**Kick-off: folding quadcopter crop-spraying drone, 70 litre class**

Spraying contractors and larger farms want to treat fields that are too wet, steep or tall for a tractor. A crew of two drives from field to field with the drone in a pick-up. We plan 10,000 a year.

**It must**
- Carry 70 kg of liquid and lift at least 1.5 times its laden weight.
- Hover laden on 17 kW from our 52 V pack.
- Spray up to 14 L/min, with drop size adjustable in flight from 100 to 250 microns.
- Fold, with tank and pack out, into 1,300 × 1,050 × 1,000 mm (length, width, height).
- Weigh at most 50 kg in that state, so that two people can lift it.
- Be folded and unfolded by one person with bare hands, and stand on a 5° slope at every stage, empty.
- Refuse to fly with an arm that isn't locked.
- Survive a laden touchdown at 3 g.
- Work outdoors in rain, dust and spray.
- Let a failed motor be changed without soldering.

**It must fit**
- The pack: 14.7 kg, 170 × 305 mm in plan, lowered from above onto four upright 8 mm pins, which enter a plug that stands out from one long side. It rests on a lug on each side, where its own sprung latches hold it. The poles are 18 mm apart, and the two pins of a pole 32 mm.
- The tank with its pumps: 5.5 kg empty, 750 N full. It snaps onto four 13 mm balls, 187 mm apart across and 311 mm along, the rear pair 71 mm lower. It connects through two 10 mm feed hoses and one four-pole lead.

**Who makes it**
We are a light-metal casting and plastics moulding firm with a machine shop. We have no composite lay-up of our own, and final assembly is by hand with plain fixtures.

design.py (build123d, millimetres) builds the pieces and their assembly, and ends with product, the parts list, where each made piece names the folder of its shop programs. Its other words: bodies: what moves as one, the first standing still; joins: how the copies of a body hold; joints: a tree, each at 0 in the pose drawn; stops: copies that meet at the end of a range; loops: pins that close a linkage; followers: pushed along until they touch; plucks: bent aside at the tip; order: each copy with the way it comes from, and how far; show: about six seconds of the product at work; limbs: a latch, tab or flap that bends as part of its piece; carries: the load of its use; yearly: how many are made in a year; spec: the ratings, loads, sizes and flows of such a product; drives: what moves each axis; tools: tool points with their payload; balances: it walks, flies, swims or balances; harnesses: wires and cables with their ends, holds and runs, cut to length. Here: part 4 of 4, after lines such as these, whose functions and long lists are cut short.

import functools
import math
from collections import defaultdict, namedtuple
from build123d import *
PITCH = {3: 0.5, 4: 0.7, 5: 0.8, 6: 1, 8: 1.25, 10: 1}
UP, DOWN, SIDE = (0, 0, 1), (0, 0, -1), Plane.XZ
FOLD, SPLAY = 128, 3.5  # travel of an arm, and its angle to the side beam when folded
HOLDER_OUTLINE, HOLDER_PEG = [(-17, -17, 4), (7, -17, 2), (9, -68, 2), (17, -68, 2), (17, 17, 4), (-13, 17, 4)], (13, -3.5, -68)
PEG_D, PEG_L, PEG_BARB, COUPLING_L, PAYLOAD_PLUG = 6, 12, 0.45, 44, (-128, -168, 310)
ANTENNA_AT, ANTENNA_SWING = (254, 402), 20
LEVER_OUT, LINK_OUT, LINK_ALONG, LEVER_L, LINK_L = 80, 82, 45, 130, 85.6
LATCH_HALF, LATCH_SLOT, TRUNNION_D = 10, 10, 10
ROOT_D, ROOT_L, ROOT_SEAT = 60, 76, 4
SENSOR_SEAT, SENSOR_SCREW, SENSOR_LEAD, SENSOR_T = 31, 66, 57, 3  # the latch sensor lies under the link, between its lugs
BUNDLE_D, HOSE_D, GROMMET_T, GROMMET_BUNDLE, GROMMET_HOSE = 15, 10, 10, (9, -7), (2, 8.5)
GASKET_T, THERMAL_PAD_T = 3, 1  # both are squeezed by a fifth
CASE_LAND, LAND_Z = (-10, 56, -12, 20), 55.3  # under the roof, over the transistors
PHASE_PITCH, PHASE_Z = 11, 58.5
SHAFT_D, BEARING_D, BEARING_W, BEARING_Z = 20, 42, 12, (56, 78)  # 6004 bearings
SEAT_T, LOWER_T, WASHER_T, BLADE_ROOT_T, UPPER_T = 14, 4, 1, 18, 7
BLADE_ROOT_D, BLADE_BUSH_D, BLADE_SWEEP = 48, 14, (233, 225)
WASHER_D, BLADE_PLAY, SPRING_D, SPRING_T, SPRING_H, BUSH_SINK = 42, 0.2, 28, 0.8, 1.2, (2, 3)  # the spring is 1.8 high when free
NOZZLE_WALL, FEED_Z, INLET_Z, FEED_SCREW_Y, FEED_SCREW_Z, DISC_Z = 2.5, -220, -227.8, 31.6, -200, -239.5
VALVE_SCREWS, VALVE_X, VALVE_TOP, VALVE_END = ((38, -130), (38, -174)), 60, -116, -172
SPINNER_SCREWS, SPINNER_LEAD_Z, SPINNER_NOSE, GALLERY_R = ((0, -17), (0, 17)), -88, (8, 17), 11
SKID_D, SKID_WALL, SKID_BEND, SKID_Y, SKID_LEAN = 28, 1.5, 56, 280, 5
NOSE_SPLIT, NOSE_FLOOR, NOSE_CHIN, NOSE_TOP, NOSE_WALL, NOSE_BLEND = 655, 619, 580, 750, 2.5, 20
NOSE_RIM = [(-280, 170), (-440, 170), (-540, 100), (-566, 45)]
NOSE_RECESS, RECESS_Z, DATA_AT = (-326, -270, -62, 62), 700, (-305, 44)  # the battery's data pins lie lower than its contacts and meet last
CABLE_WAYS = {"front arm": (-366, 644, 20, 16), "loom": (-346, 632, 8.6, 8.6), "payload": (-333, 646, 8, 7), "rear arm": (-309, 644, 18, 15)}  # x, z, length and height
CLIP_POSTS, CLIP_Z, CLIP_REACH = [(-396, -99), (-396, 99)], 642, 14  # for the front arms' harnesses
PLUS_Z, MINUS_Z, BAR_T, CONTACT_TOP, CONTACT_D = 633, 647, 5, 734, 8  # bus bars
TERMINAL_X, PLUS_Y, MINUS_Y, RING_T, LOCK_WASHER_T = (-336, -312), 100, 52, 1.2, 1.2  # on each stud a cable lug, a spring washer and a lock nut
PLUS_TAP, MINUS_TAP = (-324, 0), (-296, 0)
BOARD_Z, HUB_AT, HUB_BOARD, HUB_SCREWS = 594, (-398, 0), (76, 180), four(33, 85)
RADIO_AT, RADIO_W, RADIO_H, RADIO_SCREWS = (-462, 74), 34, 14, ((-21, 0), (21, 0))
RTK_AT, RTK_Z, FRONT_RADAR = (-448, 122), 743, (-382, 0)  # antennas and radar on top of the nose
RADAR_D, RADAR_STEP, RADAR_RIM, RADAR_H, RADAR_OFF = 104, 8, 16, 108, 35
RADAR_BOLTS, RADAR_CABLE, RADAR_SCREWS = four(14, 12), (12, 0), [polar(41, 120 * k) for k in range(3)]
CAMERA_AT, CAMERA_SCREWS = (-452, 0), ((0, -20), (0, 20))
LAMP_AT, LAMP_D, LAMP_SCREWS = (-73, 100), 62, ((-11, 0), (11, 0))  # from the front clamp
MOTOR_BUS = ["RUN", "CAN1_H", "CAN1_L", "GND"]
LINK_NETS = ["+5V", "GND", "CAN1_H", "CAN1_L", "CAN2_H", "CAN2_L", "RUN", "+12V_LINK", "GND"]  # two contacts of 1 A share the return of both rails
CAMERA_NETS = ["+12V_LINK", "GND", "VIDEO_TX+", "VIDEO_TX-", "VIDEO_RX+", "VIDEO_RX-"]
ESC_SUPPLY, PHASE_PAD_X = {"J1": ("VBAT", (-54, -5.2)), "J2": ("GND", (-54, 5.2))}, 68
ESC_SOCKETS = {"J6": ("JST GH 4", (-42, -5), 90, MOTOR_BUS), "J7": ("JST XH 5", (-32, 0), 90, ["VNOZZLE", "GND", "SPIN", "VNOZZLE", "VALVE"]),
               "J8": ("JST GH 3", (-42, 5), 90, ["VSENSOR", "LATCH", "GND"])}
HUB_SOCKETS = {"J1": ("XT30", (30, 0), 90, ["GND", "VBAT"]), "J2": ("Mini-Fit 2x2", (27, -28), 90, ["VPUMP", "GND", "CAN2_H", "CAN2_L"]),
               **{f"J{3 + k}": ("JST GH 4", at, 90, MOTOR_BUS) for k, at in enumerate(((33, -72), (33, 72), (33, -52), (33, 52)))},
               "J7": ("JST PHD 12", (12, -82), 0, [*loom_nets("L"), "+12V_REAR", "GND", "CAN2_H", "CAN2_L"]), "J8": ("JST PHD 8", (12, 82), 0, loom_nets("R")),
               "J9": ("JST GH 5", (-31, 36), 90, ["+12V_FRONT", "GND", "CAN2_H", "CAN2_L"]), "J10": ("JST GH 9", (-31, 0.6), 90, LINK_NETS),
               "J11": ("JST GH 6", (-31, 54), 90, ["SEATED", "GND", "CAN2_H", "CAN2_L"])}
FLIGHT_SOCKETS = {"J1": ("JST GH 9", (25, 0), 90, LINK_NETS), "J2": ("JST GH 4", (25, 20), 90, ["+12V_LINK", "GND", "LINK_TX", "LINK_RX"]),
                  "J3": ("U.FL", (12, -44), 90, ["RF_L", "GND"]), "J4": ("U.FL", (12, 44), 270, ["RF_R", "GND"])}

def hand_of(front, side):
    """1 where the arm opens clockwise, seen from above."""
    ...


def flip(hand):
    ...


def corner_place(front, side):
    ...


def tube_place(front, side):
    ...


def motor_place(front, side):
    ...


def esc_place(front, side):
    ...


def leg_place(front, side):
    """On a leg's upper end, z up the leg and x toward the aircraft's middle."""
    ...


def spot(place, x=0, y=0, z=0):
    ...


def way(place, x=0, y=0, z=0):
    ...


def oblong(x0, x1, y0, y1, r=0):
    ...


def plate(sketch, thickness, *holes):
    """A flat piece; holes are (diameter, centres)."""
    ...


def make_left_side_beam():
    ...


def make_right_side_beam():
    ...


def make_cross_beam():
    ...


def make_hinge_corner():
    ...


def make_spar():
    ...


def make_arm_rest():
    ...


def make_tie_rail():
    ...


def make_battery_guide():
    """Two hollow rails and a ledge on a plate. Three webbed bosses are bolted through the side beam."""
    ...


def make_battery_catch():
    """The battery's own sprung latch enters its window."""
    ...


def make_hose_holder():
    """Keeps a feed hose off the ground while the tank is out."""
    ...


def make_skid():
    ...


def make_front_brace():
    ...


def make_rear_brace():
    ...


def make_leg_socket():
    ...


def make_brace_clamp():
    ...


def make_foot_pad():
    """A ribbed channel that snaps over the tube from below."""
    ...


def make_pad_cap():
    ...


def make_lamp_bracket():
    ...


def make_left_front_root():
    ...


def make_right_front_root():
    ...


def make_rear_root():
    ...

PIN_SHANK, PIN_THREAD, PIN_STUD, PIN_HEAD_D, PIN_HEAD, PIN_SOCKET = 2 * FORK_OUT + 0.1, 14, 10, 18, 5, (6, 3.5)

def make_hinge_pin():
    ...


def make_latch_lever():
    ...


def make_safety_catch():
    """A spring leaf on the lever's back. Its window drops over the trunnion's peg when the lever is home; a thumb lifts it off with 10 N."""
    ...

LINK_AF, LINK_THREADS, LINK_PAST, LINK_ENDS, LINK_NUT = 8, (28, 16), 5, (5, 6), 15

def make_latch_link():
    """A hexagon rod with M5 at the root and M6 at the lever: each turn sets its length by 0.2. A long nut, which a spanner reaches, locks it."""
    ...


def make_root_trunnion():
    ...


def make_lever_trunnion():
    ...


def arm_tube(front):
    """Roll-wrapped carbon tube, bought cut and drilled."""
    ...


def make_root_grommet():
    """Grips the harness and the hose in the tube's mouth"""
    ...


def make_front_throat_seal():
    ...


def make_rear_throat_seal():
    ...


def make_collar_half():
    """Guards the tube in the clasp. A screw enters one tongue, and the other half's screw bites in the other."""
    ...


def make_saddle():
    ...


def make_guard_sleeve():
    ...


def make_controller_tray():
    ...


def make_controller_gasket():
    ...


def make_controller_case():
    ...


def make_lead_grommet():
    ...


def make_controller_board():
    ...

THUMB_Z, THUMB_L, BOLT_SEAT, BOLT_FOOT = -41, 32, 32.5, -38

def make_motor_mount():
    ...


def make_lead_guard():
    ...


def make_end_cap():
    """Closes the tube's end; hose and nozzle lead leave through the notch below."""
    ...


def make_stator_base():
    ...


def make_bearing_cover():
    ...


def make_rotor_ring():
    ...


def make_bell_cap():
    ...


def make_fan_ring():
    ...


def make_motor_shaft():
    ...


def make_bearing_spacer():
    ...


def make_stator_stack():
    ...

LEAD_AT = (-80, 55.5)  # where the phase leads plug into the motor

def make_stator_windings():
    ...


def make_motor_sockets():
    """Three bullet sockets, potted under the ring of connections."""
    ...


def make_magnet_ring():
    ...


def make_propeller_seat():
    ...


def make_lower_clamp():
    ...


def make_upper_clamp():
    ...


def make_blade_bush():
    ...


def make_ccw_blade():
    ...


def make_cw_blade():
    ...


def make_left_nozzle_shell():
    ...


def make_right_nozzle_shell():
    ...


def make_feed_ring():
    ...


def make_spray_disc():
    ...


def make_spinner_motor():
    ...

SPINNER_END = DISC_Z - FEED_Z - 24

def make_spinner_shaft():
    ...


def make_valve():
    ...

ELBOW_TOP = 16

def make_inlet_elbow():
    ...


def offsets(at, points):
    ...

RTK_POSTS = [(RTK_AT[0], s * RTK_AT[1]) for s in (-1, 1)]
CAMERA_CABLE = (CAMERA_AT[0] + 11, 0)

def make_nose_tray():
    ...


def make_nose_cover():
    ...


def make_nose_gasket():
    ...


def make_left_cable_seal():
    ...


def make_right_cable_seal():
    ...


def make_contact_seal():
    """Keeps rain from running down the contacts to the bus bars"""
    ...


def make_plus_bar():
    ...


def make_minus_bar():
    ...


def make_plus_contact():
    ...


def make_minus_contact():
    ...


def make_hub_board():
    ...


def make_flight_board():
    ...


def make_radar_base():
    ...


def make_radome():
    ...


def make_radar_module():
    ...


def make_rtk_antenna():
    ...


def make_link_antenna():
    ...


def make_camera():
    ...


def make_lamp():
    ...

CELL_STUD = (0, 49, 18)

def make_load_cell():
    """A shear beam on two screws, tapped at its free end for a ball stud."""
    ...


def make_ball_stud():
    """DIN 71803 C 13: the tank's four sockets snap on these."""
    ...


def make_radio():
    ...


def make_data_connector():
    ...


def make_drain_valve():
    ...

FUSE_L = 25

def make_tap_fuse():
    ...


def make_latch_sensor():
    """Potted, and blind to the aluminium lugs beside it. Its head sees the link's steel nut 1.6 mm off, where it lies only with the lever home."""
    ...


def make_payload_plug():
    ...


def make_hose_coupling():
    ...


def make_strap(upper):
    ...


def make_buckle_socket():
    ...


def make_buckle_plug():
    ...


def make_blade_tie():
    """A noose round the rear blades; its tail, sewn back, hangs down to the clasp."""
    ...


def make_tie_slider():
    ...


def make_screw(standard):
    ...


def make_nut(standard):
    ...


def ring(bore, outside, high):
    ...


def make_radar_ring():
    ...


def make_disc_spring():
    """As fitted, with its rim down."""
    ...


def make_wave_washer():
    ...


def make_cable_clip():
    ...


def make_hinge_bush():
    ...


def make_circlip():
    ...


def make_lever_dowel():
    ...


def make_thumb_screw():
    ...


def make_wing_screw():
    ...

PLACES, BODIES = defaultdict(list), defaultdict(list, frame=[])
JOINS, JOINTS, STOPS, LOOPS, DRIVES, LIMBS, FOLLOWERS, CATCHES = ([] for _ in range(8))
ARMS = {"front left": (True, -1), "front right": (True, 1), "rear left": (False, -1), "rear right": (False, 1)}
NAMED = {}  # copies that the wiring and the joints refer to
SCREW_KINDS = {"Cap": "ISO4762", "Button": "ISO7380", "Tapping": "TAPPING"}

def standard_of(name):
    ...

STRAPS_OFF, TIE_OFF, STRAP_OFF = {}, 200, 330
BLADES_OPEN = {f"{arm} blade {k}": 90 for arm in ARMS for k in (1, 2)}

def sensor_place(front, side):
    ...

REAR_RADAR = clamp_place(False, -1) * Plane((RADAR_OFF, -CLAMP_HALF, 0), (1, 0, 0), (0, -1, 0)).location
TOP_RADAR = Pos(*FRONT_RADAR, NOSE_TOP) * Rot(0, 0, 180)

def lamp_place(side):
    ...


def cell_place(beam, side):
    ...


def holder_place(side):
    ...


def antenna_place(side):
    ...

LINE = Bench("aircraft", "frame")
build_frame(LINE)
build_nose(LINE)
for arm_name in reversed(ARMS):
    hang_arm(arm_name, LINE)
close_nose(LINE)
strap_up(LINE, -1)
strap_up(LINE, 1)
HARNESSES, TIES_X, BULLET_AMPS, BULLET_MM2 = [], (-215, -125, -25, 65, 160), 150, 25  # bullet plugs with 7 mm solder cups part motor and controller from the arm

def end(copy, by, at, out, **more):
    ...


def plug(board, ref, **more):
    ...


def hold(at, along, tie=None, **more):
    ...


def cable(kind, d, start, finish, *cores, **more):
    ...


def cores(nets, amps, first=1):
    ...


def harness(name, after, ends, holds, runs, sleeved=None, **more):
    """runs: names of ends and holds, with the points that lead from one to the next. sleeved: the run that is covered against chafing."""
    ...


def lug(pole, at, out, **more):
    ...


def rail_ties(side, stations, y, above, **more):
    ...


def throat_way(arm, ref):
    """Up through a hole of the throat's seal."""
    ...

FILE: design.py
def arm_harness(k, arm):
    front, side = ARMS[arm]
    corner, tube, esc, board, late = corner_place(front, side), tube_place(front, side), esc_place(front, side), NAMED[arm, "board"], {"after": f"@{arm} arm"}
    x, root, (hub_x, hub_y) = TERMINAL_X[not front], tube * flip(hand_of(front, side)), offsets(HUB_AT, [HUB_SOCKETS[f"J{3 + k}"][1]])[0]
    sensor, (way_x, way_z, *_), wall = sensor_place(front, side), CABLE_WAYS["front arm" if front else "rear arm"], side * (NOSE_RIM[0][1] + 1)
    ends = {"plus": lug("Plus", (x, side * PLUS_Y), (-1, -0.2 * side, 0) if front else (0, side, 0), **late),
            "minus": lug("Minus", (x, side * MINUS_Y), (-1, 0.7 * side, 0) if front else (0, side, 0), **late),
            "hub": plug("Hub board-1", f"J{3 + k}", keyed="numbered sleeve", **late), "can": plug(board, "J6"),
            **{ref: plug(board, ref, by="bullet", amps=BULLET_AMPS, mm2=BULLET_MM2, out=list(way(esc, z=-1))) for ref in ESC_SUPPLY}}
    # A bow inside the frame takes up the length that the hinge gives back as it opens.
    if front:
        holds = {"nose": hold((CLIP_POSTS[1][0], side * (CLIP_POSTS[1][1] - CLIP_REACH), CLIP_Z + 8.8), (-1, 0, 0), by=NAMED["clip", side], **late)}
        lead, frame = (-358, side * 78, 630), [*[(u, side * v, 650) for u, v in ((-425, 90), (-432, 116), (-402, 134), (-376, 148))], (way_x, wall, way_z)]
    else:
        holds = {"nose": hold((x, side * 144, way_z), (0, side, 0)), **rail_ties(side, range(5), 183.8, 8, **late)}
        lead, frame = (x - 10, side * 90, 672), [(way_x, wall, way_z), (-296, side * 186, 648), (-272, side * 187, 649), (-249, side * 184, 618), *list(holds)[1:], spot(corner, 58, 132, -10), spot(corner, 2, 120, -7)]
    holds |= {"root": hold(spot(root, ROOT_SEAT + GROMMET_T / 2, *GROMMET_BUNDLE), way(root, 1), by=NAMED[arm, "grip"]), "fork": hold(spot(esc, -105, 0, 6), way(esc, 1))}
    loop = [spot(corner, u, v, GROMMET_BUNDLE[1]) for u, v in ((-17, 72), (-20, 38), (-30, 0), (-25, -23))]
    runs = [["plus", "nose"], ["minus", "nose"], ["hub", (hub_x, hub_y, 620), lead, "nose"], ["nose", *frame, *loop, "root"], ["root", "fork"],
            *(["fork", spot(esc, -68, y, 8), *throat_way(arm, ref), ref] for ref, (_, (_, y)) in ESC_SUPPLY.items()), ["fork", spot(esc, -62, -3, -3), *throat_way(arm, "J6"), "can"]]
    harness(f"Arm, {arm}", NAMED[arm, "board"], ends, holds, runs, sleeved=3, cables=[cable("4x0.14 twisted pair robot cable", 3.8, "hub", "can", *cores(MOTOR_BUS, 0.05))],
            wires=[["VBAT", "plus.1", "J1.1", "16 mm2 red silicone", 82], ["GND", "minus.1", "J2.1", "16 mm2 black silicone", 82]])
    ends = {"sensor": end(NAMED[arm, "sensor"], "lead", spot(sensor, SENSOR_LEAD), way(sensor, z=-1), after=f"@{arm} controller"), "board": plug(board, "J8", fitted_in_place=True)}
    run = ["board", *throat_way(arm, "J8")[::-1], spot(esc, -62, 8, -5), spot(esc, -120, 15, -6), spot(root, 90, -12, 0), spot(sensor, SENSOR_LEAD, 0, -10), "sensor"]
    harness(f"Latch sensor, {arm}", board, ends, {}, [run], cables=[cable("3x0.1 cable", 2.6, "board", "sensor", *cores(ESC_SOCKETS["J8"][3], 0.01))])


def phase_leads(arm):
    esc, motor = esc_place(*ARMS[arm]), motor_place(*ARMS[arm])
    for k, phase in enumerate("UVW"):
        y = (k - 1) * PHASE_PITCH
        ends = {"board": plug(NAMED[arm, "board"], f"J{3 + k}", out=list(way(esc, 1))),
                "motor": end(NAMED[arm, "sockets"], "bullet", spot(motor, LEAD_AT[0], y, LEAD_AT[1]), way(motor, -1), amps=BULLET_AMPS, mm2=BULLET_MM2, after=f"@{arm} motor")}
        harness(f"Phase {phase}, {arm}", NAMED[arm, "grommet"], ends, {}, [["board", spot(esc, 100, y, PHASE_Z), spot(esc, 135, y, PHASE_Z + 8 * (1 - 2 * (k != 1))), "motor"]],
                wires=[[f"PHASE_{phase}", "board.1", "motor.1", "25 mm2 black silicone", 115]])


def nozzle_harness(arm):
    side = ARMS[arm][1]
    corner, tube, esc, motor, nets = corner_place(False, side), tube_place(False, side), esc_place(False, side), motor_place(False, side), ESC_SOCKETS["J7"][3]
    valve, up, late = NAMED[arm, "valve"], way(motor, z=1), {"after": f"@{arm} nozzle"}
    ends = {"board": plug(NAMED[arm, "board"], "J7"), "spinner": end(NAMED[arm, "spinner"], "lead", spot(motor, 0, 0, FEED_Z + 50), up, **late),
            "valve": end(valve, "lead", spot(motor, VALVE_X + 9, -15, -144), up, **late)}
    runs = [["board", *throat_way(arm, "J7")[::-1], spot(esc, -24, -2, 10), spot(esc, 10, -10, 4), spot(motor, 42, -10, 4), spot(motor, 62, -8, -24), "fork"],
            ["fork", spot(motor, 48, -3, -80), spot(motor, 24, 0, SPINNER_LEAD_Z), spot(motor, 0, 0, -115), "spinner"], ["fork", "valve"]]
    harness(f"Nozzle, {arm}", NAMED[arm, "board"], ends, {"fork": hold(spot(motor, 62, -8, -50), -up)}, runs,
            cables=[cable("3x0.34 cable", 4.4, "board", "spinner", *cores(nets[:3], 2.3)), cable("2x0.14 cable", 3, "board", "valve", *cores(nets[3:], 0.08, 4))])
    start = spot(holder_place(side), *HOLDER_PEG) - Vector(0, 0, COUPLING_L)
    ends = {"tank": end(NAMED["coupling", side], "fitting", start, DOWN), "valve": end(valve, "fitting", spot(motor, VALVE_X, 0, VALVE_TOP), up)}
    posts = rail_ties(side, (3, 4), 187, -3)
    grip = hold(spot(tube * flip(hand_of(False, side)), ROOT_SEAT + GROMMET_T / 2, *GROMMET_HOSE), way(tube, 1), by=NAMED[arm, "grip"])
    loop = [spot(corner, u, v, GROMMET_HOSE[1]) for u, v in ((58, 138), (0, 124), (-18, 72), (-24, 38), (-36, 0), (-28, -28))]
    run = ["tank", (start.X, side * 180, 392), (start.X - 22 * (1 + side), side * 140, 430), (-25, side * 165, 495), *posts, *loop, "root", spot(esc, -140, 0, -17), spot(esc, -40, 0, -17),
           spot(motor, 30, 10, 12), spot(motor, 65, 7, -25), "valve"]
    harness(f"Feed hose, {arm}", f"@{arm} arm", ends, posts | {"root": grip}, [run], cables=[cable("white PU hose", HOSE_D, "tank", "valve")])
    ends = {"valve": end(valve, "fitting", spot(motor, VALVE_X, 0, VALVE_END), -up), "ring": end(NAMED[arm, "elbow"], "fitting", spot(motor, VALVE_X, 0, INLET_Z + ELBOW_TOP), up)}
    harness(f"Nozzle hose, {arm}", valve, ends, {}, [["valve", "ring"]], cables=[cable("white PU hose", HOSE_D, "valve", "ring")])


def radio_socket(kind, x, y, **more):
    return end("Radio-1", kind, (RADIO_AT[0] + x, RADIO_AT[1] + y, BOARD_Z + RADIO_H), UP, row=(1, 0, 0), **more)


def side_loom(side):
    """Load cells, lamp and radio antenna of one side; on the left also the rear radar."""
    ref, word = ("J7", "left") if side < 0 else ("J8", "right")
    nets, (x, y), lamp, (way_x, way_z, *_) = HUB_SOCKETS[ref][3], offsets(HUB_AT, [HUB_SOCKETS[ref][1]])[0], spot(lamp_place(side), z=17), CABLE_WAYS["loom"]
    ends = {"hub": plug("Hub board-1", ref, fitted_in_place=True), "radio": radio_socket("U.FL", -11, side * 10, exit=(0, side, 0)),
            "antenna": end(NAMED["antenna", side], "lead", spot(antenna_place(side), z=-8), (0, -side, 0)), "lamp": end(NAMED["lamp", side], "lead", lamp - Vector(0, 0, LAMP_D / 2), DOWN)}
    holds = {"nose": hold((way_x, side * 156, way_z), (0, side, 0)), **rail_ties(side, range(4), 190.5, -14 if side < 0 else -13), **rail_ties(side, [4], 190.5, -14 if side < 0 else -10)}
    runs = [["hub", (x, y, 625), "nose"], ["radio", (-465, side * 102, 612), (-385, side * 120, 618), "nose"],
            ["nose", (way_x, side * 172, way_z), (way_x - 4, side * 187, 612), (-344, side * 187, 580), (-305, side * 186, 574), *list(holds)[1:]],
            ["tie 4", (225, side * 175, 440), (ANTENNA_AT[0], side * 178, ANTENNA_AT[1]), "antenna"], ["tie 0", (-203, side * 175, 550), (-225, side * 166, 492), (-270, side * 200, 478), "lamp"]]
    cables = [cable("2x0.25 cable", 3.4, "hub", "lamp", *cores(nets[6:8], 0.67, 7)), cable("coax", 1.4, "radio", "antenna")]
    for k in range(2):
        cell, gauge = f"cell {k}", spot(cell_place(k + 1, side), 0, -20, 10)
        ends[cell] = end(NAMED["cell", k + 1, side], "lead", gauge, (0, side, 0))
        runs.append([*(["tie 3"] if k else ["tie 0", (-160, side * 180, 590)]), gauge + Vector(-30, side * 20, -3), cell])
        cables.append(cable("3x0.1 screened cable", 3, "hub", cell, *cores(nets[3 * k:3 * k + 3], 0.02, 3 * k + 1)))
    if side < 0:
        leg = leg_place(False, side)
        ends["radar"] = end(NAMED["rear radar"], "M8 4", spot(REAR_RADAR, *RADAR_CABLE, 3), way(REAR_RADAR, z=-1), row=list(way(REAR_RADAR, y=1)))
        holds["leg"] = hold(spot(leg, SKID_D / 2 + 2.4, 0, -115), way(leg, z=-1), NAMED["skid", side])
        runs.append(["tie 4", (218, -165, 440), (232, -180, 360), (280, -235, 300), "leg", spot(REAR_RADAR, 8, 30, -48), "radar"])
        cables.append(cable("4x0.14 twisted pair cable", 3.8, "hub", "radar", *cores(nets[8:], 0.67, 9)))
    harness(f"Side loom, {word}", "Radio-1", ends, holds, runs, sleeved=2, cables=cables)


def nose_harnesses():
    hub, flight = "Hub board-1", "Flight board-1"
    ends = {"plus": end(NAMED["fuse"], "lead", (PLUS_TAP[0] - FUSE_L, 0, PLUS_Z + BAR_T + 3.5), (-1, 0, 0)), "minus": lug("Minus", MINUS_TAP, (-1, 0, 0)), "hub": plug(hub, "J1")}
    harness("Hub supply", NAMED["fuse"], ends, {}, [["plus", "hub"], ["minus", (-324, 0, 660), (-358, 0, 658), "hub"]],
            wires=[["VBAT", "plus.1", "hub.2", "AWG16 red silicone", 9], ["GND", "minus.1", "hub.1", "AWG16 black silicone", 9]])
    colours = ("red", "black", "yellow", "green", "white", "blue", "violet", "orange", "black")
    harness("Board link", flight, {"hub": plug(hub, "J10"), "flight": plug(flight, "J1")}, {}, [["hub", (-441, 0, 628), "flight"]],
            wires=[[net, f"hub.{k}", f"flight.{k}", f"AWG26 {colour} silicone", 0.75 if net[0] in "+G" else 0.05] for k, (net, colour) in enumerate(zip(LINK_NETS, colours), 1)])
    ends = {"camera": end("Pilot camera-1", "lead", (*CAMERA_CABLE, NOSE_CHIN), UP), "radio": radio_socket("JST GH 6", 6, 8, fitted_in_place=True)}
    harness("Camera", "Radio-1", ends, {}, [["camera", (CAMERA_CABLE[0], 6, 604), (-441, 35, 634), (-452, 68, 638), "radio"]],
            cables=[cable("6x0.1 twisted pair cable", 4, "camera", "radio", *[(net, k, k, colours[k - 1], 0.25) for k, net in enumerate(CAMERA_NETS, 1)])])
    harness("Radio link", "Radio-1", {"flight": plug(flight, "J2"), "radio": radio_socket("JST GH 4", 6, -8)}, {}, [["flight", (-454, 43, 628), "radio"]],
            wires=[[net, f"flight.{k}", f"radio.{k}", f"AWG26 {colour} silicone", 0.75 if k < 3 else 0.01] for k, (net, colour) in enumerate(zip(FLIGHT_SOCKETS["J2"][3], colours), 1)])
    ends = {"hub": plug(hub, "J11", keyed="blue housing"), "pins": end("Data connector-1", "JST GH 4", (*DATA_AT, RECESS_Z - 9), DOWN, row=(0, 1, 0), keyed="blue housing")}
    harness("Battery data", flight, ends, {}, [["hub", (-415, 54, 640), (-370, 30, 668), (-322, 34, 670), "pins"]],
            cables=[cable("4x0.14 twisted pair cable", 3.8, "hub", "pins", *cores(HUB_SOCKETS["J11"][3], 0.05))])
    ends = {"hub": plug(hub, "J9"), "radar": end(NAMED["front radar"], "M8 4", spot(TOP_RADAR, *RADAR_CABLE, 3), DOWN, row=(0, 1, 0))}
    harness("Front radar", flight, ends, {}, [["hub", (-425, 50, 645), (-395, 75, 680), (-394, 20, 690), "radar"]],
            cables=[cable("4x0.14 twisted pair cable", 3.8, "hub", "radar", *cores(HUB_SOCKETS["J9"][3], 0.67))])
    for k, (x, y) in enumerate(RTK_POSTS):
        ends = {"flight": plug(flight, f"J{3 + k}", exit=(-1, 0, 0)), "antenna": end(f"RTK antenna-{k + 1}", "SMA", (x, y, RTK_Z - 9), DOWN)}
        harness(f"RTK antenna {k + 1}", flight, ends, {}, [["flight", (-498, 0.55 * y, 625), (-490, 0.8 * y, 675), "antenna"]], cables=[cable("coax", 1.4, "flight", "antenna")])
    ends = {"hub": plug(hub, "J2", fitted_in_place=True), "plug": end("Payload plug-1", "mould", PAYLOAD_PLUG, UP)}
    posts, (way_x, way_z, *_) = rail_ties(-1, (0, 1), 188.5, -4.5), CABLE_WAYS["payload"]
    run = ["hub", (-362, -50, 675), (-336, -112, 672), (way_x, -171, way_z), (-310, -196, 660), (-272, -194, 662), (-256, -198, 612), *posts, (-104, -168, 495), (-120, -168, 430), "plug"]
    harness("Payload", "Payload plug-1", ends, posts, [run], cables=[cable("4x1 cable", 7, "hub", "plug", *cores(HUB_SOCKETS["J2"][3], 7.7))])


for arm_number, arm_name in enumerate(ARMS):
    arm_harness(arm_number, arm_name)
    phase_leads(arm_name)
    if not ARMS[arm_name][0]:
        nozzle_harness(arm_name)
        side_loom(ARMS[arm_name][1])
nose_harnesses()


def copies(name, piece):
    return [place * piece for place in PLACES[name]]


if __name__ == "__main__":
    assembly = Compound(children=[
        *copies("Left side beam", make_left_side_beam()),  # Left side beam
        *copies("Right side beam", make_right_side_beam()),  # Right side beam
        *copies("Cross beam", make_cross_beam()),  # Cross beam
        *copies("Spar", make_spar()),  # Spar
        *copies("Tie rail", make_tie_rail()),  # Tie rail
        *copies("Hinge corner", make_hinge_corner()),  # Hinge corner
        *copies("Arm rest", make_arm_rest()),  # Arm rest
        *copies("Battery guide", make_battery_guide()),  # Battery guide
        *copies("Battery catch", make_battery_catch()),  # Battery catch
        *copies("Hose holder", make_hose_holder()),  # Hose holder
        *copies("Skid", make_skid()),  # Skid
        *copies("Front brace", make_front_brace()),  # Front brace
        *copies("Rear brace", make_rear_brace()),  # Rear brace
        *copies("Leg socket", make_leg_socket()),  # Leg socket
        *copies("Brace clamp", make_brace_clamp()),  # Brace clamp
        *copies("Foot pad", make_foot_pad()),  # Foot pad
        *copies("Pad cap", make_pad_cap()),  # Pad cap
        *copies("Lamp bracket", make_lamp_bracket()),  # Lamp bracket
        *copies("Left front arm root", make_left_front_root()),  # Left front arm root
        *copies("Right front arm root", make_right_front_root()),  # Right front arm root
        *copies("Rear arm root", make_rear_root()),  # Rear arm root
        *copies("Hinge pin", make_hinge_pin()),  # Hinge pin
        *copies("Latch lever", make_latch_lever()),  # Latch lever
        *copies("Latch link", make_latch_link()),  # Latch link
        *copies("Root grommet", make_root_grommet()),  # Root grommet
        *copies("Root trunnion", make_root_trunnion()),  # Root trunnion
        *copies("Lever trunnion", make_lever_trunnion()),  # Lever trunnion
        *copies("Collar half", make_collar_half()),  # Collar half
        *copies("Saddle", make_saddle()),  # Saddle
        *copies("Guard sleeve", make_guard_sleeve()),  # Guard sleeve
        *copies("Controller tray", make_controller_tray()),  # Controller tray
        *copies("Controller gasket", make_controller_gasket()),  # Controller gasket
        *copies("Controller case", make_controller_case()),  # Controller case
        *copies("Lead grommet", make_lead_grommet()),  # Lead grommet
        *copies("Controller board", make_controller_board()),  # Controller board
        *copies("Motor mount", make_motor_mount()),  # Motor mount
        *copies("End cap", make_end_cap()),  # End cap
        *copies("Stator base", make_stator_base()),  # Stator base
        *copies("Bearing cover", make_bearing_cover()),  # Bearing cover
        *copies("Rotor ring", make_rotor_ring()),  # Rotor ring
        *copies("Bell cap", make_bell_cap()),  # Bell cap
        *copies("Fan ring", make_fan_ring()),  # Fan ring
        *copies("Motor shaft", make_motor_shaft()),  # Motor shaft
        *copies("Propeller seat", make_propeller_seat()),  # Propeller seat
        *copies("Lower blade clamp", make_lower_clamp()),  # Lower blade clamp
        *copies("Upper blade clamp", make_upper_clamp()),  # Upper blade clamp
        *copies("Blade bush", make_blade_bush()),  # Blade bush
        *copies("CW blade", make_cw_blade()),  # CW blade
        *copies("CCW blade", make_ccw_blade()),  # CCW blade
        *copies("Left nozzle shell", make_left_nozzle_shell()),  # Left nozzle shell
        *copies("Right nozzle shell", make_right_nozzle_shell()),  # Right nozzle shell
        *copies("Feed ring", make_feed_ring()),  # Feed ring
        *copies("Spray disc", make_spray_disc()),  # Spray disc
        *copies("Nose tray", make_nose_tray()),  # Nose tray
        *copies("Nose cover", make_nose_cover()),  # Nose cover
        *copies("Contact seal", make_contact_seal()),  # Contact seal
        *copies("Plus bus bar", make_plus_bar()),  # Plus bus bar
        *copies("Minus bus bar", make_minus_bar()),  # Minus bus bar
        *copies("Plus contact", make_plus_contact()),  # Plus contact
        *copies("Minus contact", make_minus_contact()),  # Minus contact
        *copies("Hub board", make_hub_board()),  # Hub board
        *copies("Flight board", make_flight_board()),  # Flight board
        *copies("Radar base", make_radar_base()),  # Radar base
        *copies("Radome", make_radome()),  # Radome
        *copies("Safety catch", make_safety_catch()),  # Safety catch
        *copies("Front throat seal", make_front_throat_seal()),  # Front throat seal
        *copies("Rear throat seal", make_rear_throat_seal()),  # Rear throat seal
        *copies("Lead guard", make_lead_guard()),  # Lead guard
        *copies("Bearing spacer", make_bearing_spacer()),  # Bearing spacer
        *copies("Nose gasket", make_nose_gasket()),  # Nose gasket
        *copies("Left cable seal", make_left_cable_seal()),  # Left cable seal
        *copies("Right cable seal", make_right_cable_seal()),  # Right cable seal
        *copies("Front arm tube", arm_tube(front=True)),  # Front arm tube
        *copies("Rear arm tube", arm_tube(front=False)),  # Rear arm tube
        *copies("Stator stack", make_stator_stack()),  # Stator stack
        *copies("Stator windings", make_stator_windings()),  # Stator windings
        *copies("Rotor magnets", make_magnet_ring()),  # Rotor magnets
        *copies("Bearing outer ring", ring(27.2, BEARING_D, BEARING_W)),  # Bearing outer ring
        *copies("Bearing inner ring", ring(SHAFT_D, 27, BEARING_W)),  # Bearing inner ring
        *copies("Circlip", make_circlip()),  # Circlip
        *copies("Friction washer", ring(BLADE_BUSH_D + 0.2, WASHER_D, WASHER_T)),  # Friction washer
        *copies("Hinge bush", make_hinge_bush()),  # Hinge bush
        *copies("Lever dowel", make_lever_dowel()),  # Lever dowel
        *copies("Thermal pad", plate(oblong(*CASE_LAND), THERMAL_PAD_T)),  # Thermal pad
        *copies("Spinner motor", make_spinner_motor()),  # Spinner motor
        *copies("Spinner shaft", make_spinner_shaft()),  # Spinner shaft
        *copies("Drip valve", make_valve()),  # Drip valve
        *copies("Inlet elbow", make_inlet_elbow()),  # Inlet elbow
        *copies("Radar module", make_radar_module()),  # Radar module
        *copies("Radar O-ring", make_radar_ring()),  # Radar O-ring
        *copies("RTK antenna", make_rtk_antenna()),  # RTK antenna
        *copies("Link antenna", make_link_antenna()),  # Link antenna
        *copies("Pilot camera", make_camera()),  # Pilot camera
        *copies("Payload plug", make_payload_plug()),  # Payload plug
        *copies("Hose coupling", make_hose_coupling()),  # Hose coupling
        *copies("Upper strap", make_strap(True)),  # Upper strap
        *copies("Lower strap", make_strap(False)),  # Lower strap
        *copies("Buckle socket", make_buckle_socket()),  # Buckle socket
        *copies("Buckle plug", make_buckle_plug()),  # Buckle plug
        *copies("Blade tie", make_blade_tie()),  # Blade tie
        *copies("Tie slider", make_tie_slider()),  # Tie slider
        *copies("Cable clip", make_cable_clip()),  # Cable clip
        *copies("Lamp", make_lamp()),  # Lamp
        *copies("Load cell", make_load_cell()),  # Load cell
        *copies("Latch sensor", make_latch_sensor()),  # Latch sensor
        *copies("Motor sockets", make_motor_sockets()),  # Motor sockets
        *copies("Wave washer", make_wave_washer()),  # Wave washer
        *copies("Disc spring", make_disc_spring()),  # Disc spring
        *copies("Ball stud", make_ball_stud()),  # Ball stud
        *copies("Radio", make_radio()),  # Radio
        *copies("Data connector", make_data_connector()),  # Data connector
        *copies("Drain valve", make_drain_valve()),  # Drain valve
        *copies("Tap fuse", make_tap_fuse()),  # Tap fuse
        *copies("Spring washer", ring(5.3, 11, LOCK_WASHER_T)),  # Spring washer
        *copies("Link nut", make_nut("DIN6334 M5")),  # Link nut
        *copies("Thumb screw", make_thumb_screw()),  # Thumb screw
        *copies("Wing screw", make_wing_screw()),  # Wing screw
        *copies("Lock nut M4", make_nut("ISO10511 M4")),  # Lock nut M4
        *copies("Lock nut M5", make_nut("ISO7040 M5")),  # Lock nut M5
        *copies("Lock nut M10", make_nut("ISO10511 M10x1")),  # Lock nut M10
        *copies("Lock nut M6", make_nut("ISO7040 M6")),  # Lock nut M6
        *copies("Antenna nut", make_nut("ISO4035 M10x1")),  # Antenna nut
        *copies("Button screw M3x10", make_screw(standard_of("Button screw M3x10"))),  # Button screw M3x10
        *copies("Button screw M3x6", make_screw(standard_of("Button screw M3x6"))),  # Button screw M3x6
        *copies("Button screw M3x8", make_screw(standard_of("Button screw M3x8"))),  # Button screw M3x8
        *copies("Button screw M4x12", make_screw(standard_of("Button screw M4x12"))),  # Button screw M4x12
        *copies("Button screw M4x8", make_screw(standard_of("Button screw M4x8"))),  # Button screw M4x8
        *copies("Button screw M5x16 with thread lock", make_screw(standard_of("Button screw M5x16 with thread lock"))),  # Button screw M5x16 with thread lock
        *copies("Button screw M5x45", make_screw(standard_of("Button screw M5x45"))),  # Button screw M5x45
        *copies("Button screw M5x50", make_screw(standard_of("Button screw M5x50"))),  # Button screw M5x50
        *copies("Button screw M8x45 with thread lock", make_screw(standard_of("Button screw M8x45 with thread lock"))),  # Button screw M8x45 with thread lock
        *copies("Cap screw M3x25", make_screw(standard_of("Cap screw M3x25"))),  # Cap screw M3x25
        *copies("Cap screw M4x45", make_screw(standard_of("Cap screw M4x45"))),  # Cap screw M4x45
        *copies("Cap screw M5x12", make_screw(standard_of("Cap screw M5x12"))),  # Cap screw M5x12
        *copies("Cap screw M5x16", make_screw(standard_of("Cap screw M5x16"))),  # Cap screw M5x16
        *copies("Cap screw M5x16 with thread lock", make_screw(standard_of("Cap screw M5x16 with thread lock"))),  # Cap screw M5x16 with thread lock
        *copies("Cap screw M6x16 with thread lock", make_screw(standard_of("Cap screw M6x16 with thread lock"))),  # Cap screw M6x16 with thread lock
        *copies("Cap screw M6x25 with thread lock", make_screw(standard_of("Cap screw M6x25 with thread lock"))),  # Cap screw M6x25 with thread lock
        *copies("Cap screw M6x50", make_screw(standard_of("Cap screw M6x50"))),  # Cap screw M6x50
        *copies("Cap screw M6x80 with thread lock", make_screw(standard_of("Cap screw M6x80 with thread lock"))),  # Cap screw M6x80 with thread lock
        *copies("Tapping screw 2.9x13", make_screw(standard_of("Tapping screw 2.9x13"))),  # Tapping screw 2.9x13
        *copies("Tapping screw 2.9x16", make_screw(standard_of("Tapping screw 2.9x16"))),  # Tapping screw 2.9x16
        *copies("Tapping screw 2.9x9.5", make_screw(standard_of("Tapping screw 2.9x9.5"))),  # Tapping screw 2.9x9.5
        *copies("Tapping screw 3.5x13", make_screw(standard_of("Tapping screw 3.5x13"))),  # Tapping screw 3.5x13
        *copies("Tapping screw 3.5x19", make_screw(standard_of("Tapping screw 3.5x19"))),  # Tapping screw 3.5x19
        *copies("Tapping screw 3.5x9.5", make_screw(standard_of("Tapping screw 3.5x9.5"))),  # Tapping screw 3.5x9.5
    ])

MADE = {
    "Left side beam": ("aluminium A380", "#1b1c1e paint"),
    "Right side beam": ("aluminium A380", "#1b1c1e paint"),
    "Cross beam": ("aluminium 6063-T6", "aluminium"),
    "Spar": ("aluminium A380", "#1b1c1e paint"),
    "Tie rail": ("aluminium 5052-H32", "aluminium"),
    "Hinge corner": ("aluminium A380", "#1b1c1e paint"),
    "Arm rest": ("PA6-GF30", "#1d1e20 plastic"),
    "Battery guide": ("PA6-GF30", "#34373b plastic"),
    "Battery catch": ("stainless steel 304", "stainless steel"),
    "Hose holder": ("PA6-GF30", "#a3261f plastic"),
    "Skid": ("aluminium 6061-T6", "#1b1c1e paint"),
    "Front brace": ("aluminium 6061-T6", "#1b1c1e paint"),
    "Rear brace": ("aluminium 6061-T6", "#1b1c1e paint"),
    "Leg socket": ("aluminium A380", "#1b1c1e paint"),
    "Brace clamp": ("PA6-GF30", "#1d1e20 plastic"),
    "Foot pad": ("TPU", "#e8833f plastic"),
    "Pad cap": ("PA6-GF30", "#1d1e20 plastic"),
    "Lamp bracket": ("aluminium 5052-H32", "#1b1c1e paint"),
    "Left front arm root": ("aluminium A380", "#1b1c1e paint"),
    "Right front arm root": ("aluminium A380", "#1b1c1e paint"),
    "Rear arm root": ("aluminium A380", "#1b1c1e paint"),
    "Hinge pin": ("stainless steel 420", "stainless steel"),
    "Latch lever": ("aluminium 6061-T6", "#1b1c1e anodised aluminium"),
    "Latch link": ("stainless steel 303", "stainless steel"),
    "Root grommet": ("rubber EPDM", "black rubber"),
    "Root trunnion": ("stainless steel 303", "stainless steel"),
    "Lever trunnion": ("stainless steel 303", "stainless steel"),
    "Collar half": ("PA6-GF30", "#1d1e20 plastic"),
    "Saddle": ("PA6-GF30", "#1d1e20 plastic"),
    "Guard sleeve": ("PA6-GF30", "#1d1e20 plastic"),
    "Controller tray": ("PA6-GF30 V0", "#1d1e20 plastic"),
    "Controller gasket": ("silicone", "grey rubber"),
    "Controller case": ("aluminium A380", "#85878a paint"),
    "Lead grommet": ("rubber EPDM", "black rubber"),
    "Controller board": ("FR4", "green"),
    "Motor mount": ("aluminium A380", "#1b1c1e paint"),
    "End cap": ("PA6-GF30", "#1d1e20 plastic"),
    "Stator base": ("aluminium A380", "#1b1c1e paint"),
    "Bearing cover": ("aluminium 5052-H32", "#1b1c1e anodised aluminium"),
    "Rotor ring": ("mild steel S235", "nickel"),
    "Bell cap": ("aluminium A380", "#1b1c1e paint"),
    "Fan ring": ("PA6-GF30", "#1d1e20 plastic"),
    "Motor shaft": ("alloy steel 42CrMo4", "steel"),
    "Propeller seat": ("aluminium 6061-T6", "aluminium"),
    "Lower blade clamp": ("aluminium 5052-H32", "#8c1d3c anodised aluminium"),
    "Upper blade clamp": ("aluminium 6061-T6", "#8c1d3c anodised aluminium"),
    "Blade bush": ("stainless steel 303", "stainless steel"),
    "CW blade": ("PA6-GF30", "#2f3134 plastic"),
    "CCW blade": ("PA6-GF30", "#2f3134 plastic"),
    "Left nozzle shell": ("PA6-GF30", "#1d1e20 plastic"),
    "Right nozzle shell": ("PA6-GF30", "#1d1e20 plastic"),
    "Feed ring": ("PP-GF30", "#f08a38 plastic"),
    "Spray disc": ("acetal (POM)", "black plastic"),
    "Nose tray": ("PA6-GF30 V0", "#9b9ea2 plastic"),
    "Nose cover": ("ASA", "#a9acb0 plastic"),
    "Contact seal": ("rubber EPDM", "black rubber"),
    "Plus bus bar": ("copper", "tin"),
    "Minus bus bar": ("copper", "tin"),
    "Plus contact": ("brass C360", "gold"),
    "Minus contact": ("brass C360", "gold"),
    "Hub board": ("FR4", "green"),
    "Flight board": ("FR4", "green"),
    "Radar base": ("ASA", "#1d1e20 plastic"),
    "Radome": ("ASA", "#8f9296 plastic"),
    "Safety catch": ("stainless spring steel 301", "stainless steel"),
    "Front throat seal": ("rubber EPDM", "black rubber"),
    "Rear throat seal": ("rubber EPDM", "black rubber"),
    "Lead guard": ("PA6-GF30", "#1d1e20 plastic"),
    "Bearing spacer": ("mild steel S235", "steel"),
    "Nose gasket": ("foam", "black rubber"),
    "Left cable seal": ("rubber EPDM", "black rubber"),
    "Right cable seal": ("rubber EPDM", "black rubber"),
}


def thread(d, start, end, male=False):
    return {"male": male, "d": d, "pitch": PITCH[d], "from": list(start), "to": list(end)}


def tapped(d, centres, z0, z1):
    return [thread(d, (x, y, z0), (x, y, z1)) for x, y in centres]


def stud(d, z0, z1):
    return [thread(d, (0, 0, z0), (0, 0, z1), True)]


def unit(name, material, finish, grams, threads=None, **more):
    return {"bought": name, "material": material, "finish": finish, "grams": grams, **({"threads": threads} if threads else {}), **more}


MOTOR_SET = "frameless brushless outrunner motor, stator 155 x 22, 36 slots, 42 poles, 65 KV, 52 V, sensorless"
SPINNER = "sealed brushless motor 42 x 50 with built-in driver and liquid-cooled nose, 52 V 120 W, 15000 rpm"
STRAP, TIE = "transport strap, 50 mm webbing with side-release buckles", "blade tie, 25 mm webbing with slider"
PIECES = {name: {"folder": name.lower().replace(" ", "_"), "material": material, "finish": finish} for name, (material, finish) in MADE.items()}
PIECES["Hinge pin"]["threads"] = stud(PIN_STUD, -PIN_SHANK, -PIN_SHANK - PIN_THREAD)

PIECES["Latch link"]["threads"] = stud(LINK_ENDS[0], -LINK_PAST, LINK_THREADS[0] - LINK_PAST) + stud(LINK_ENDS[1], LINK_L + LINK_PAST, LINK_L + LINK_PAST - LINK_THREADS[1])
PIECES["Safety catch"]["flexible"] = True
PIECES["Root trunnion"]["threads"], PIECES["Lever trunnion"]["threads"] = ([thread(d, (-TRUNNION_D / 2, 0, 0), (TRUNNION_D / 2, 0, 0))] for d in LINK_ENDS)
PIECES |= {name: {"bought": standard_of(name), "finish": "stainless steel"} for name in PLACES if name.split()[0] in SCREW_KINDS}
PIECES |= {
    "Front arm tube": unit("woven carbon tube 52 x 48 x 819, cut and drilled", "carbon fibre composite", "#343537 carbon fibre", 395),
    "Rear arm tube": unit("woven carbon tube 52 x 48 x 884, cut and drilled", "carbon fibre composite", "#343537 carbon fibre", 425),
    "Stator stack": unit(MOTOR_SET, "laminated silicon steel", "steel", 730),
    "Stator windings": unit(MOTOR_SET, "copper, varnished", "copper", 540),
    "Motor sockets": unit(MOTOR_SET, "PA6-GF30", "black plastic", 15),
    "Rotor magnets": unit(MOTOR_SET, "neodymium magnets in a carrier", "nickel", 205),
    "Bearing outer ring": {"bought": "BEARING 6004"},
    "Bearing inner ring": {"bought": "BEARING 6004"},
    "Circlip": unit("shaft circlip DIN 471 20 x 1.2, groove 19 x 1.3", "spring steel", "blackened spring steel", 1.3, flexible=True),
    "Friction washer": unit("metal-backed PTFE thrust washer 14.2 x 42 x 1", "stainless steel strip with PTFE lining", "black plastic", 8),
    "Hinge bush": unit("flanged composite bush 12 x 14 x 12, flange 20", "mild steel strip with sintered bronze and PTFE lining", "tin-plated steel", 5),
    "Lever dowel": {"bought": "ISO2338 6x20"},
    "Thermal pad": unit("soft thermal gap pad 66 x 32 x 1, 6 W/mK", "silicone", "grey rubber", 6.5),
    "Spinner motor": unit(SPINNER, "aluminium", "#1b1c1e paint", 195, tapped(3, SPINNER_SCREWS, 0, 7)),
    "Spinner shaft": unit(SPINNER, "stainless steel", "stainless steel", 15, tapped(3, [(0, 0)], SPINNER_END, SPINNER_END + 8)),
    "Drip valve": unit("solenoid anti-drip valve 52 V 4 W, 10 mm push-in ports", "PP-GF30", "black plastic", 70, [thread(4, (x, -3.5, z), (x, -9.5, z)) for x, z in VALVE_SCREWS]),
    "Inlet elbow": unit("push-in elbow M10 x 1, 10 mm tube", "PP", "#6f747b plastic", 8, [thread(10, (0, 0, 0), (-8, 0, 0), True)]),
    "Radar module": unit("millimetre wave radar module with sealed M8 socket, 12 V 8 W, CAN", "aluminium", "aluminium", 280, tapped(3, RADAR_SCREWS, RADAR_STEP + 3, RADAR_STEP + 11) + tapped(4, RADAR_BOLTS, 3, 12)),
    "Radar O-ring": {"bought": "ORING 45x1.5", "material": "rubber FKM"},
    "RTK antenna": unit("RTK helix antenna 42 x 34, M10 x 1 stud", "ASA", "#55585d plastic", 35, stud(10, 0, -9)),
    "Link antenna": unit("2.4 and 5.8 GHz rod antenna, M6 stud", "ASA", "black plastic", 12, stud(6, 0, -8)),
    "Pilot camera": unit("sealed pilot and obstacle camera with video encoder, Ethernet, 12 V 3 W", "PC", "black plastic", 120, tapped(3, CAMERA_SCREWS, 0, -8)),
    "Lamp": unit("sealed LED spot lamp 12 V 8 W", "aluminium", "#2a2b2e paint", 130, tapped(4, LAMP_SCREWS, 0, 8)),
    "Load cell": unit("shear beam load cell 100 kg with amplifier, 5 V", "aluminium", "aluminium", 95, tapped(5, ((0, -12.5), (0, 12.5)), 0, 13) + tapped(8, [CELL_STUD[:2]], 2, 18)),
    "Latch sensor": unit("back-biased Hall proximity switch 18 x 9 x 4, 2 mm on steel, open collector, potted, 12 V", "PBT-GF30", "black plastic", 2),
    "Wave washer": unit("wave spring washer for bearing 6004, 41.6 x 35 x 0.5, 75 N", "spring steel", "blackened spring steel", 1.6, flexible=True),
    "Disc spring": unit("disc spring DIN 2093 C, 28 x 14.2 x 0.8, 800 N", "stainless spring steel", "stainless steel", 2.9, flexible=True),
    "Spring washer": unit("conical spring washer DIN 6796 M5, 5.3 x 11 x 1.2", "spring steel", "zinc-plated steel", 0.7),
    "Link nut": unit("long hexagon nut DIN 6334 M5 x 15, zinc flake coated", "steel", "zinc-plated steel", 4.5, tapped(5, [(0, 0)], 0, LINK_NUT)),
    "Ball stud": unit("ball stud DIN 71803 C 13, M8", "stainless steel", "stainless steel", 19, stud(8, 0, -14)),
    "Radio": unit("digital video and control radio, 2.4 and 5.8 GHz, Ethernet and serial ports, 12 V 6 W", "aluminium", "aluminium", 36),
    "Data connector": unit("sealed spring-pin connector, 4 poles, M10 x 1 stud", "PBT-GF30", "black plastic", 6, stud(10, 0, -9)),
    "Drain valve": unit("duckbill drain valve for a 5 mm hole", "silicone", "black rubber", 0.2),
    "Tap fuse": unit("stud-mounted fuse 15 A 80 V DC, M5 tab, with lead", "tinned copper and ceramic", "black plastic", 6),
    "Payload plug": unit("sealed overmoulded plug, 4 poles, 60 V 15 A", "TPU", "black plastic", 22),
    "Hose coupling": unit("quick coupling for 10 mm hose, with shut-off", "PP", "black plastic", 9),
    "Upper strap": unit(STRAP, "polyester webbing", "#26272b fabric", 22),
    "Lower strap": unit(STRAP, "polyester webbing", "#26272b fabric", 28),
    "Buckle socket": unit(STRAP, "acetal (POM)", "black plastic", 12),
    "Buckle plug": unit(STRAP, "acetal (POM)", "black plastic", 11),
    "Blade tie": unit(TIE, "polyester webbing", "#26272b fabric", 12),
    "Tie slider": unit(TIE, "acetal (POM)", "black plastic", 3),
    "Cable clip": unit("P-clip 15 mm, 10 wide", "PA6", "black plastic", 1.2),
    "Thumb screw": unit("knurled thumb screw M4 x 32", "stainless steel", "black plastic", 8, stud(4, 0, -THUMB_L)),
    "Wing screw": unit("paddle screw M4 x 8", "stainless steel", "black plastic", 8, stud(4, 0, -8)),
    "Lock nut M4": {"bought": "ISO10511 M4"},
    "Lock nut M5": {"bought": "ISO7040 M5"},
    "Lock nut M10": {"bought": "ISO10511 M10x1"},
    "Lock nut M6": {"bought": "ISO7040 M6"},
    "Antenna nut": {"bought": "ISO4035 M10x1"},
}

SPIN = {f"{arm} rotor": -720 * hand_of(*ARMS[arm]) for arm in ARMS} | {"rear left spray disc": 1440, "rear right spray disc": -1440}
UNFOLDING = [["front left"], ["rear left", "front right"], ["rear right"]]  # never both front arms alone, so that it stands firm
# From each nozzle's inlet into its disc; pumps, hoses and valves lie before this
SPRAY = [{"of": "water", "in": list(spot(at, VALVE_X, 0, INLET_Z + ELBOW_TOP - 2)), "out": list(spot(at, 0, 27, DISC_Z - 2))} for at in (motor_place(False, side) for side in (-1, 1))]
LOAD_CELLS = [NAMED["cell", beam, side] for beam in (1, 2) for side in (-1, 1)]

product = {
    "name": "Folding quadcopter crop spraying drone, 70 litre class",
    "yearly": 10000,
    "pieces": PIECES,
    "bodies": dict(BODIES),
    "joins": JOINS,
    "joints": JOINTS,
    "stops": STOPS,
    "loops": LOOPS,
    "limbs": LIMBS,
    "followers": FOLLOWERS,
    "plucks": CATCHES,  # each safety catch is lifted at its tip by the peg that it drops over
    "drives": DRIVES,
    "tools": [{"on": LOAD_CELLS[0], "at": list(spot(cell_place(1, -1), *CELL_STUD)), "payload_kg": 70}],
    "carries": [{"on": LOAD_CELLS, "newtons": 750}, {"on": [NAMED["guide", side] for side in (-1, 1)], "newtons": 145}],  # the full tank with its pumps, and the battery
    "balances": True,
    "harnesses": HARNESSES,
    "order": LINE.steps,
    "show": [{"move": STRAPS_OFF, "seconds": 0.8},
             *({"move": {f"{arm} arm": FOLD for arm in arms}, "seconds": 0.8} for arms in UNFOLDING),
             {"move": BLADES_OPEN, "seconds": 1},
             {"move": SPIN, "seconds": 2, "steady": True}],
    "spec": {"grams": 35800, "volts": 52, "watts": 17000, "use": "outdoor, wet", "flows": SPRAY},
}
